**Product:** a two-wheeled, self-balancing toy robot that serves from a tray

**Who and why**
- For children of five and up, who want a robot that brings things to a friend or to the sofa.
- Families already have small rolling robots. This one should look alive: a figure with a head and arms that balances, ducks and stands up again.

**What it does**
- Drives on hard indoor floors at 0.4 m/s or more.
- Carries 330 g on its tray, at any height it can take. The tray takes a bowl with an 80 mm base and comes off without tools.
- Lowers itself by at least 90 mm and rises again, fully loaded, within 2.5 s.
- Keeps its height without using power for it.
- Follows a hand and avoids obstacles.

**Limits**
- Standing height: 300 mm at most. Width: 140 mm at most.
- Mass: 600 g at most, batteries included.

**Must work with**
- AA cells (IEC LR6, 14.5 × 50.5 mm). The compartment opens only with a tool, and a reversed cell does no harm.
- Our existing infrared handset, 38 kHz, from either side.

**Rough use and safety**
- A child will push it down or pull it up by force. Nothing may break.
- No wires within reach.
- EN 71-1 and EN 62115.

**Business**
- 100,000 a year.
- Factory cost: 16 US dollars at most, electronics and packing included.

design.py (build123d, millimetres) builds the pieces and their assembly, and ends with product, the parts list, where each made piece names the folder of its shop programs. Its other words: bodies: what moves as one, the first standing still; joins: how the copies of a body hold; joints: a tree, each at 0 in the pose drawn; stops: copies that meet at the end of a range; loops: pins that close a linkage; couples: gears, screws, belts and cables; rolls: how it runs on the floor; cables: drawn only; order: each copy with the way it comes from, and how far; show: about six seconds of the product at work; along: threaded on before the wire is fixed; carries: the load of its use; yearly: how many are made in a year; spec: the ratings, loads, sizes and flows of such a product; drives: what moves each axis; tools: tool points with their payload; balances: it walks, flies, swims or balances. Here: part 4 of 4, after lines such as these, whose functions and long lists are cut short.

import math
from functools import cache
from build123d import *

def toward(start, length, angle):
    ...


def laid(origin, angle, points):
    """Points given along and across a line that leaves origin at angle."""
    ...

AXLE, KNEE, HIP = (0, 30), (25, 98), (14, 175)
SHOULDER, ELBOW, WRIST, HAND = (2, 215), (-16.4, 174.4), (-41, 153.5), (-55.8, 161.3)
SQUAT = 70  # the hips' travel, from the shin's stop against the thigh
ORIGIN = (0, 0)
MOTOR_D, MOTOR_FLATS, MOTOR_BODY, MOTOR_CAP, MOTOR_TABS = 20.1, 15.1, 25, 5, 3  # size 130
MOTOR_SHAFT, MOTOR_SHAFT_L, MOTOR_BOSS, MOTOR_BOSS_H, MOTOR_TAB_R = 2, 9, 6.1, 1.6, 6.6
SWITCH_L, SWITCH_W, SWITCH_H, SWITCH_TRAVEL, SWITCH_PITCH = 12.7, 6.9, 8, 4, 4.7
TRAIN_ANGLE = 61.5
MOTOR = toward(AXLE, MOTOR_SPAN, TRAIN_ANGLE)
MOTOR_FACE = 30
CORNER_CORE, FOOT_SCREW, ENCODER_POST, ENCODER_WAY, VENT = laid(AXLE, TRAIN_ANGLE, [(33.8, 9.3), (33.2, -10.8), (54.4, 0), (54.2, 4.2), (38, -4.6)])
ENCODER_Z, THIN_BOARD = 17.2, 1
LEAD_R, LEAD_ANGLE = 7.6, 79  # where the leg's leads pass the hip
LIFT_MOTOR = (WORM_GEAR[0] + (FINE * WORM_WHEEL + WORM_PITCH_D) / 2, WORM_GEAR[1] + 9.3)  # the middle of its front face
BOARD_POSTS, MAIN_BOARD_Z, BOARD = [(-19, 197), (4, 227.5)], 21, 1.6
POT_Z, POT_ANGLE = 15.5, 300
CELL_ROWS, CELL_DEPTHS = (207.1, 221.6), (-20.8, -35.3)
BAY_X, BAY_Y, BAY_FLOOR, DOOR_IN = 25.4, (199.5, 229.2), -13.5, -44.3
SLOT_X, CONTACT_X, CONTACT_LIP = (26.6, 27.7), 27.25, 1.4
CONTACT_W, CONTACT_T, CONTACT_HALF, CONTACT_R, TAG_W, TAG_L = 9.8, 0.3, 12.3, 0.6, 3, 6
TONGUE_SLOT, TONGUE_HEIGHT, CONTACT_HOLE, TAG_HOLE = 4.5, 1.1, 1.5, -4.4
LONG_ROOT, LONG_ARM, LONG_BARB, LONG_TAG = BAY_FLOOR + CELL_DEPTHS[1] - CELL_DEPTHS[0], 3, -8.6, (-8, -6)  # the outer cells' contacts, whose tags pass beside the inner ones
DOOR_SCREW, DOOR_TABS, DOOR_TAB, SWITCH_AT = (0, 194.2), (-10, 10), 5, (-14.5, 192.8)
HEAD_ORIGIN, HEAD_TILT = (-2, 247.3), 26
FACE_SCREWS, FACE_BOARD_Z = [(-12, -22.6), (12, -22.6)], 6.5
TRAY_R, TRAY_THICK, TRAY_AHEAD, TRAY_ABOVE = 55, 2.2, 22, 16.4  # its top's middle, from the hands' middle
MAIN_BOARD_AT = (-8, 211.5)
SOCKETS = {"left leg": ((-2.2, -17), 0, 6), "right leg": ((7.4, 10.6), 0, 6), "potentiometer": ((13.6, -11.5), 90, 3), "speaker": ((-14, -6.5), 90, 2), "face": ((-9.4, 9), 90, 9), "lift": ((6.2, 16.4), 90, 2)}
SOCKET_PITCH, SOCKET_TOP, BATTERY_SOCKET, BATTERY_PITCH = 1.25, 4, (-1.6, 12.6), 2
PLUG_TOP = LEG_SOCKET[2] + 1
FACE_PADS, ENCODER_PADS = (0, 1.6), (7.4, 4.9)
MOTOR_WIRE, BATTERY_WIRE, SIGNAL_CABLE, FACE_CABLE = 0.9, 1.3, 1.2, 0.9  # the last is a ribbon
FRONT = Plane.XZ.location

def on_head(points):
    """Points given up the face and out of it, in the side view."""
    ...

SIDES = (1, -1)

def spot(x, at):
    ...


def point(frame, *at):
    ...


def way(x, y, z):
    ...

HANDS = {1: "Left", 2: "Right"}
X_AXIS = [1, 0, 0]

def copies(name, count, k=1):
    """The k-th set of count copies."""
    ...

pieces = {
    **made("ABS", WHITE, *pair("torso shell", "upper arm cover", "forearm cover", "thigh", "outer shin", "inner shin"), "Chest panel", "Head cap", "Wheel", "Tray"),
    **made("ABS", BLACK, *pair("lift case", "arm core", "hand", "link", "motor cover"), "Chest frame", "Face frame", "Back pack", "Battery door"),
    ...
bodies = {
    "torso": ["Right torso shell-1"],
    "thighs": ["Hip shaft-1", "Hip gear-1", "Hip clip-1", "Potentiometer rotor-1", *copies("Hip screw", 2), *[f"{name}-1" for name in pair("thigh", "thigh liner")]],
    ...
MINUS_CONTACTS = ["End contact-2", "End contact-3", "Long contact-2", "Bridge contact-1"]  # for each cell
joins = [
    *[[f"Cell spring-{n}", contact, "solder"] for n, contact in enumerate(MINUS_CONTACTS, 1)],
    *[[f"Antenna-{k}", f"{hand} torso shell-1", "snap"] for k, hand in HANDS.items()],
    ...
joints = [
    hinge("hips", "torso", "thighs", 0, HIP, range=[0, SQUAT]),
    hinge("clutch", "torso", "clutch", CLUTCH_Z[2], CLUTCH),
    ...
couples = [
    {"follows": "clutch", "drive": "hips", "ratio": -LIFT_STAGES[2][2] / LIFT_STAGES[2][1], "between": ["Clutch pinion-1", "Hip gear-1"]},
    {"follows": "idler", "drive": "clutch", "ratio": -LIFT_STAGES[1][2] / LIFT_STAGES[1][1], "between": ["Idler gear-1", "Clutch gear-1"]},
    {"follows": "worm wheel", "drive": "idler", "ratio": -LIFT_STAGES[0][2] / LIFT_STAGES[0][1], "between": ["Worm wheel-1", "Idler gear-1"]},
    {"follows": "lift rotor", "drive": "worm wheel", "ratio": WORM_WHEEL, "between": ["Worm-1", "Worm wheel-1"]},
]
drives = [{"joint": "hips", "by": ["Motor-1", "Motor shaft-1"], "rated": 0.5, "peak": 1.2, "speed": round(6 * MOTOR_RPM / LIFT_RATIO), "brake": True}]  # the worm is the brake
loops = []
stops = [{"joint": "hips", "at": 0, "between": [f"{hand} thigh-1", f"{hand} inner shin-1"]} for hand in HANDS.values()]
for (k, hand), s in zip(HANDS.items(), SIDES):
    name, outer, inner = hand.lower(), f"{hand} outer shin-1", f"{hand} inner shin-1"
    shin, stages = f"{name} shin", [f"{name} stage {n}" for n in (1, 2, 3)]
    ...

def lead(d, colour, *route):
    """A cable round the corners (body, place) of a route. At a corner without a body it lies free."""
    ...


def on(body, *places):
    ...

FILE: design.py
def strand(route, turn, gap=0.62):
    """The route of one of the cables that are bundled along a route."""
    places = [Vector(place) for _, place in route]
    ways = [(b - a).normalized() for a, b in zip(places, places[1:])]
    off, out = Vector(gap, 0, 0).rotate(Axis((0, 0, 0), ways[0]), turn), []
    for (body, _), corner, a, b in zip(route, places, ways[:1] + ways, ways + ways[-1:]):
        off -= a * off.dot(a + b) / a.dot(a + b)
        out.append((body, corner + off))
        off -= b * off.dot(b)
    return out


def plugged(name, pin, x=31):
    """Out of a plug on the main board, as far as x."""
    at, angle, count = SOCKETS[name]
    y, z = (a + b for a, b in zip(MAIN_BOARD_AT, toward(at, (pin - (count + 1) / 2) * SOCKET_PITCH, angle)))
    return on("torso", (MAIN_BOARD_Z + BOARD + (PLUG_TOP if "leg" in name else SOCKET_TOP), y, z), (x, y, z))


def leg_leads(name, s):
    """The right ones over the lift case; into the hip barrel, round the hub, down the thigh, out through the knee and down the motor cover's neck."""
    shin, socket = f"{name} shin", f"{name} leg"
    window = [(s * 24.9, *toward(HIP, r, LEAD_ANGLE + SQUAT / 2)) for r in (18, 13.5, 7.5)]
    trunk = [*on("torso", *window[:2]), (None, window[2]), *on("thighs", (s * 32.3, *toward(HIP, 8.2, LEAD_ANGLE - 27)), (s * 32.3, 22.9, 173), (s * 32.6, 23.6, 113), (s * 32.6, *KNEE)), *on(shin, (s * 53.4, 24.8, KNEE[1]), (s * 53.8, 23.5, 88))]
    spread = Vector(0, 0, 1.3) if s > 0 else Vector(0, 1.2, 0)
    crossing = [(31.8, 0, 192.8)] if s > 0 else [(30.4, 0, 238.6), (-22.5, 0, 238.6), (-22.5, 2.4, 228), (-25, 2.4, 203)]
    tabs = [(s * (MOTOR_FACE + MOTOR_BODY + 1.8), *toward(MOTOR, MOTOR_TAB_R, TRAIN_ANGLE + a)) for a in (90, -90)]
    pads = (s * (ENCODER_Z + THIN_BOARD), *laid(MOTOR, TRAIN_ANGLE, [ENCODER_PADS])[0])
    tails = [[(s * 54.3, 22.4, 81), (s * 56.2, 19, 77.6), tabs[0]], [(s * 54.3, 24.6, 80.5), (s * 56.2, 26, 76), tabs[1]], [(s * 53, *ENCODER_WAY), (s * 27, *ENCODER_WAY), pads]]
    kinds = [(MOTOR_WIRE, 1), (MOTOR_WIRE, 2), (SIGNAL_CABLE, 4.5)]
    return [lead(d, "black", *plugged(socket, pin, 31.8), *[("torso", Vector(p) + spread * k) for p in crossing], *strand(trunk, 90 + s * (120 * k - 30)), *on(shin, *tail)) for k, ((d, pin), tail) in enumerate(zip(kinds, tails))]


TAGS = [(s * (CONTACT_T / 2 - CONTACT_X), TAG_HOLE - BAY_FLOOR, z) for s in SIDES for z in CELL_ROWS]
LONG_TAGS = [(*TAGS[0][:2], z + sum(LONG_TAG) / 2) for z in CELL_ROWS]
SWITCH_PINS = [(SWITCH_AT[0] + k * SWITCH_PITCH, -DOOR_IN - SWITCH_H - 2.5, SWITCH_AT[1]) for k in (0, 1)]

BATTERY_PINS = [(25, MAIN_BOARD_AT[0] + BATTERY_SOCKET[0] + s * BATTERY_PITCH / 2, MAIN_BOARD_AT[1] + 18.5) for s in (-1, 1)]
LIFT_TABS = [(0, LIFT_MOTOR[0] + s * MOTOR_TAB_R, LIFT_MOTOR[1] + MOTOR_BODY + MOTOR_TABS - 0.5) for s in (-1, 1)]

# Rails: VBAT, 6 V from four AA cells, 3 A at most, through the slide switch, a 1.5 A resettable fuse and a MOSFET against reversed cells; +3V3, 200 mA, from a regulator on the main board.
# Wheel motors (1 A at stall): a DRV8837 bridge (1.8 A) and a 0.35 A resettable fuse each, by two wires in each leg's six-way plug. The legs' leads are black, like the hip that they pass.
# Wheel encoders: +3V3, ground and two filtered inputs each, by a four-core cable in the same plug.
# Lift motor (1 A at stall): a third bridge and fuse, and two wires. The worm is the only brake. Each motor has 100 nF across its tabs.
# Speaker: one MOSFET with a freewheel diode, and two wires. Hip potentiometer: +3V3, ground and an ADC input, by a three-core cable.
# Eyes, obstacle sensors and two 38 kHz remote receivers with a regulator of their own: VBAT, ground, four outputs and three inputs, by a nine-way ribbon.
# The tilt sensor sits on the main board. Beyond 45 degrees, or when a driven motor stands for 2 s, the bridges are shut off. The switch cuts everything. All
cables = [
    *[lead(BATTERY_WIRE, "blue", *on("torso", a, (a[0], a[1] - 1.5, (a[2] + b[2]) / 2), b)) for a, b in ((TAGS[3], TAGS[2]), (TAGS[0], LONG_TAGS[1]))],  # from cell to cell
    lead(BATTERY_WIRE, "red", *on("torso", LONG_TAGS[0], (-21, 8.5, 197), (-17, 14, 196.3), (SWITCH_PINS[0][0], 28.5, 196.4), SWITCH_PINS[0])),
    lead(BATTERY_WIRE, "red", *on("torso", SWITCH_PINS[1], (SWITCH_PINS[1][0], 28.5, 196.4), (-14.6, 12, 196.3), (-14.6, 3, 201), (-15, -10.6, 222), (-14, -11.6, 237.6), (25, BATTERY_PINS[0][1], 237.6), BATTERY_PINS[0])),
    lead(BATTERY_WIRE, "black", *on("torso", TAGS[1], (-19.5, 6.5, 219), (-17.5, -8.6, 220), (-16, -8.6, 237.6), (25, BATTERY_PINS[1][1], 237.6), BATTERY_PINS[1])),
    *leg_leads("left", 1), *leg_leads("right", -1),
    *[lead(MOTOR_WIRE, colour, *plugged("lift", k + 1, 30), *on("torso", (29.6, -3 + 2 * k, 234.4), (22, -3 + 2 * k, 237), (0, tab[1], 237.2), tab)) for k, (colour, tab) in enumerate(zip(("red", "black"), LIFT_TABS))],
    *[lead(MOTOR_WIRE, colour, *plugged("speaker", k + 1), *on("torso", (31, -15.5, 197.5 + k), (25, -24, 197.5 + k), (23.6, -27.6, 198.5 + k), (15, -27.6, 199.7 + 2.6 * k), (9, -29, 199.7 + 2.6 * k))) for k, colour in enumerate(("red", "black"))],
    lead(SIGNAL_CABLE, "grey", *plugged("potentiometer", 2), *on("torso", (30.6, 10.5, 193.5), (25.2, *toward(HIP, 16.5, 108)), (24.2, *toward(HIP, 9, 116)), (POT_Z + 2.3, *toward(HIP, 8.8, POT_ANGLE - 180)))),
    lead(FACE_CABLE, "grey", *plugged("face", 5, 30.4), *on("torso", (30, -14.5, 230), (20, -12, 236), (8, -4, 241), (0, *on_head([(FACE_PADS[1], -0.5)])[0]), (0, *on_head([(FACE_PADS[1], FACE_BOARD_Z)])[0]))),
]


def put(what, direction=None, travel=25):
    """direction: a side (1 or -1) or a vector."""
    step = {"put": what if isinstance(what, list) else [what]}
    return step | {"from": [direction, 0, 0] if direction in SIDES else direction, "travel": travel} if direction else step


def group(name, first, *steps):
    return {"group": name, "steps": [put(first), *steps]}


def leg_steps(k, hand, s):
    """The leads come with their plug. They are laid in the open thigh, and their bare ends go straight out through its stub before the liner is cemented on.
    The sleeve is slid over these ends, and they are soldered to motor and encoder board before the motor cover and the inner shell go on."""
    name = hand.lower()
    return [
        group(f"{name} axle", f"Axle-{k}", put(f"Axle gear-{k}", -s)),
        group(f"{name} motor", [f"Motor-{k + 1}", f"Motor shaft-{k + 1}"], put(f"Motor capacitor-{k + 1}", s)),
        group(f"{name} thigh", f"{hand} thigh-1", put(f"{hand} thigh liner-1", -s)),
        group(f"{name} inner shin", f"{hand} inner shin-1", put(f"Inner bush-{k}", s)),
        group(f"{name} wheel", f"Wheel-{k}", put(f"Wheel ring-{k}", -s), put(f"Tyre-{k}", -s)),
        group(f"{name} leg", f"{hand} outer shin-1", put(f"Outer bush-{k}", -s), put(copies("Gear pin", 3, k), -s), put(f"@{name} motor", s, 35),
              put(f"@{name} axle", -s, 35), *[put(gear, -s) for gear in copies("Stage gear", 3, k)[::-1]], put(f"Encoder pinion-{k}", -s),
              put(f"{hand} link-1", -s, 30), put(f"@{name} thigh", -s), put(f"Lead sleeve-{k}", s), put(f"Encoder board-{k}", -s), put(f"Encoder screw-{k}", -s),
              put(f"{hand} motor cover-1", s), put(copies("Cover screw", 2, k), -s, 40),
              put(f"@{name} inner shin", -s, 30), put([*copies("Shin screw", 2, k), f"Cheek screw-{k}"], -s, 35), put(f"@{name} wheel", s), put(f"Wheel screw-{k}", s)),
    ]


def shell_steps(k, hand, s):
    name = hand.lower()
    return [
        group(f"{name} arm", f"{hand} arm core-1", put([f"{hand} forearm cover-1", f"{hand} hand-1"], s), put([*copies("Arm screw", 2, k), f"Wrist screw-{k}"], -s)),
        group(f"{name} shell", f"{hand} torso shell-1", put(f"Antenna-{k}", way(0, 0, 1))),
    ]


REAR, AHEAD, OUT_OF_FACE = way(0, 1, 0), way(0, -1, 0), way(0, *toward(ORIGIN, 1, 180 - HEAD_TILT))
BEHIND_FACE = [-v for v in OUT_OF_FACE]
order = [
    *[step for (k, hand), s in zip(HANDS.items(), SIDES) for step in (*leg_steps(k, hand, s), *shell_steps(k, hand, s))],
    group("lift motor", ["Motor-1", "Motor shaft-1"], put("Worm-1", way(0, 0, -1)), put("Motor capacitor-1", way(0, 0, 1))),
    group("hip shaft", "Hip shaft-1", put("Hip clip-1", AHEAD, 10), put("Hip gear-1", -1, 30)),
    group("clutch", "Clutch pin-1", *[put(f"Clutch {name}-1", 1, 35) for name in ("pinion", "gear", "spring", "washer")], put("Clutch clip-1", AHEAD, 10)),
    group("lift lid", "Left lift case-1", put(["Potentiometer-1", "Potentiometer rotor-1"], -1, 30), put("Potentiometer screw-1", -1, 35)),
    group("main board", "Main board-1", put(copies("Leg socket", 2), 1)),
    group("lift", "Right lift case-1", put(copies("Lift pin", 2), 1, 35), put("@hip shaft", 1, 50), put("@clutch", 1, 45), put("Idler gear-1", 1, 35), put("Worm wheel-1", 1, 35),
          put("@lift motor", 1), put("@lift lid", 1, 40), put(copies("Lift screw", 4), 1, 45), put("@main board", 1), put(copies("Board screw", 2), 1)),
    group("face", "Face frame-1", put("Eye diffuser-1", BEHIND_FACE, 30), put("Face board-1", BEHIND_FACE), put(copies("Face screw", 2), BEHIND_FACE), put("Face window-1", OUT_OF_FACE), put("Head cap-1", OUT_OF_FACE),
          put("Left side window-1", 1), put("Right side window-1", -1)),
    group("front", "Chest frame-1", put([f"Speaker {part}-1" for part in ("basket", "cone", "gasket", "terminals")], REAR), put("Chest panel-1", AHEAD), put(copies("Chest screw", 2), REAR), put("@face", way(0, *toward(ORIGIN, 1, 90 - HEAD_TILT)), 50)),
    *[group(f"minus {n}", contact, put(f"Cell spring-{n}", SIDES[(n - 1) % 2], 10)) for n, contact in enumerate(MINUS_CONTACTS, 1)],
    group("pack", "Back pack-1", put(["Switch-1", "Switch lever-1"], AHEAD, 45), put(["End contact-1", "End contact-4"], REAR, 45), *[put(f"@minus {n}", REAR, 45) for n in (1, 2, 3, 4)], put("Long contact-1", REAR, 45),
          {"put": ["Cell ribbon-1"], "in_place": "threaded"}),
    group("right half", "@right shell", put("@front", 1, 70)),
    # The chassis is built and wired in the open. The lift is run until its potentiometer reads "standing", which clocks the hexagon for the thighs.
    put("@lift"), put("@pack", REAR, 40), put("Lug screw-1", 1), put(["Lug screw-2", "Top lug screw-1"], -1, 35),
    *[step for (k, hand), s in zip(HANDS.items(), SIDES) for step in (put(f"@{hand.lower()} leg", s, 50), put([f"Hip screw-{k}", f"Link screw-{k}"], s, 35), put(f"Leg plug-{k}", 1))],
    # Face and speaker are plugged in from the open left side.
    {"put": ["@right half"], "path": [way(-10, 0, 0), way(0, -3.6, 0), way(-90, 0, 0)]}, put("@left shell", 1, 50), put([*copies("Shell screw", 2), "Pack screw-1"], -1, 80),
    *[step for (k, hand), s in zip(HANDS.items(), SIDES) for step in (put(f"@{hand.lower()} arm", s), put(f"Shoulder screw-{k}", s), put(f"{hand} upper arm cover-1", s))],
    *[put(f"Cell-{n}", REAR, 40) for n in (1, 2, 3, 4)],
    {"put": ["Battery door-1"], "turn": {"at": point(FRONT, 0, BAY_Y[1] + 0.2, DOOR_IN), "axis": X_AXIS, "angle": 30}, "from": way(0, 0.6, -0.8), "travel": 20},
    put("Door screw-1", REAR),
    put("Tray-1", [0, -1, 0.2], 40), put("Tray plug-1", 1), put("Tray plug-2", -1),
]

product = {
    "name": "Robo Up two-wheeled self-balancing tray robot",
    "yearly": 100000,
    "pieces": pieces, "bodies": bodies, "joins": joins, "joints": joints, "stops": stops, "loops": loops, "couples": couples, "drives": drives, "cables": cables, "order": order,
    "balances": True,
    "tools": [{"on": "Tray-1", "at": [v + d for v, d in zip(spot(0, HAND), (0, -TRAY_AHEAD, TRAY_ABOVE))], "payload_kg": 0.33}],
    "carries": [{"on": ["Tray-1"], "newtons": 3.3}],
    "rolls": {"along": [0, -1, 0], "wheels": [["left wheel", "Tyre-1"], ["right wheel", "Tyre-2"]]},
    "show": [{"light": True, "seconds": 0.5}, {"move": {"roll": 120}, "seconds": 1.2}, {"move": {"hips": SQUAT}, "seconds": 1.6}, {"move": {"hips": 0}, "seconds": 1.6}, {"move": {"roll": 0}, "seconds": 1.2}],
    "spec": {"grams": 519, "volts": 6, "size": [121, None, 266],  # 427 g and four cells
             "loads": [{"on": "Tray-1", "newtons": 3.3, "way": [0, 0, -1]}, {"joint": "hips", "newton_metres": 1.2}]},
}
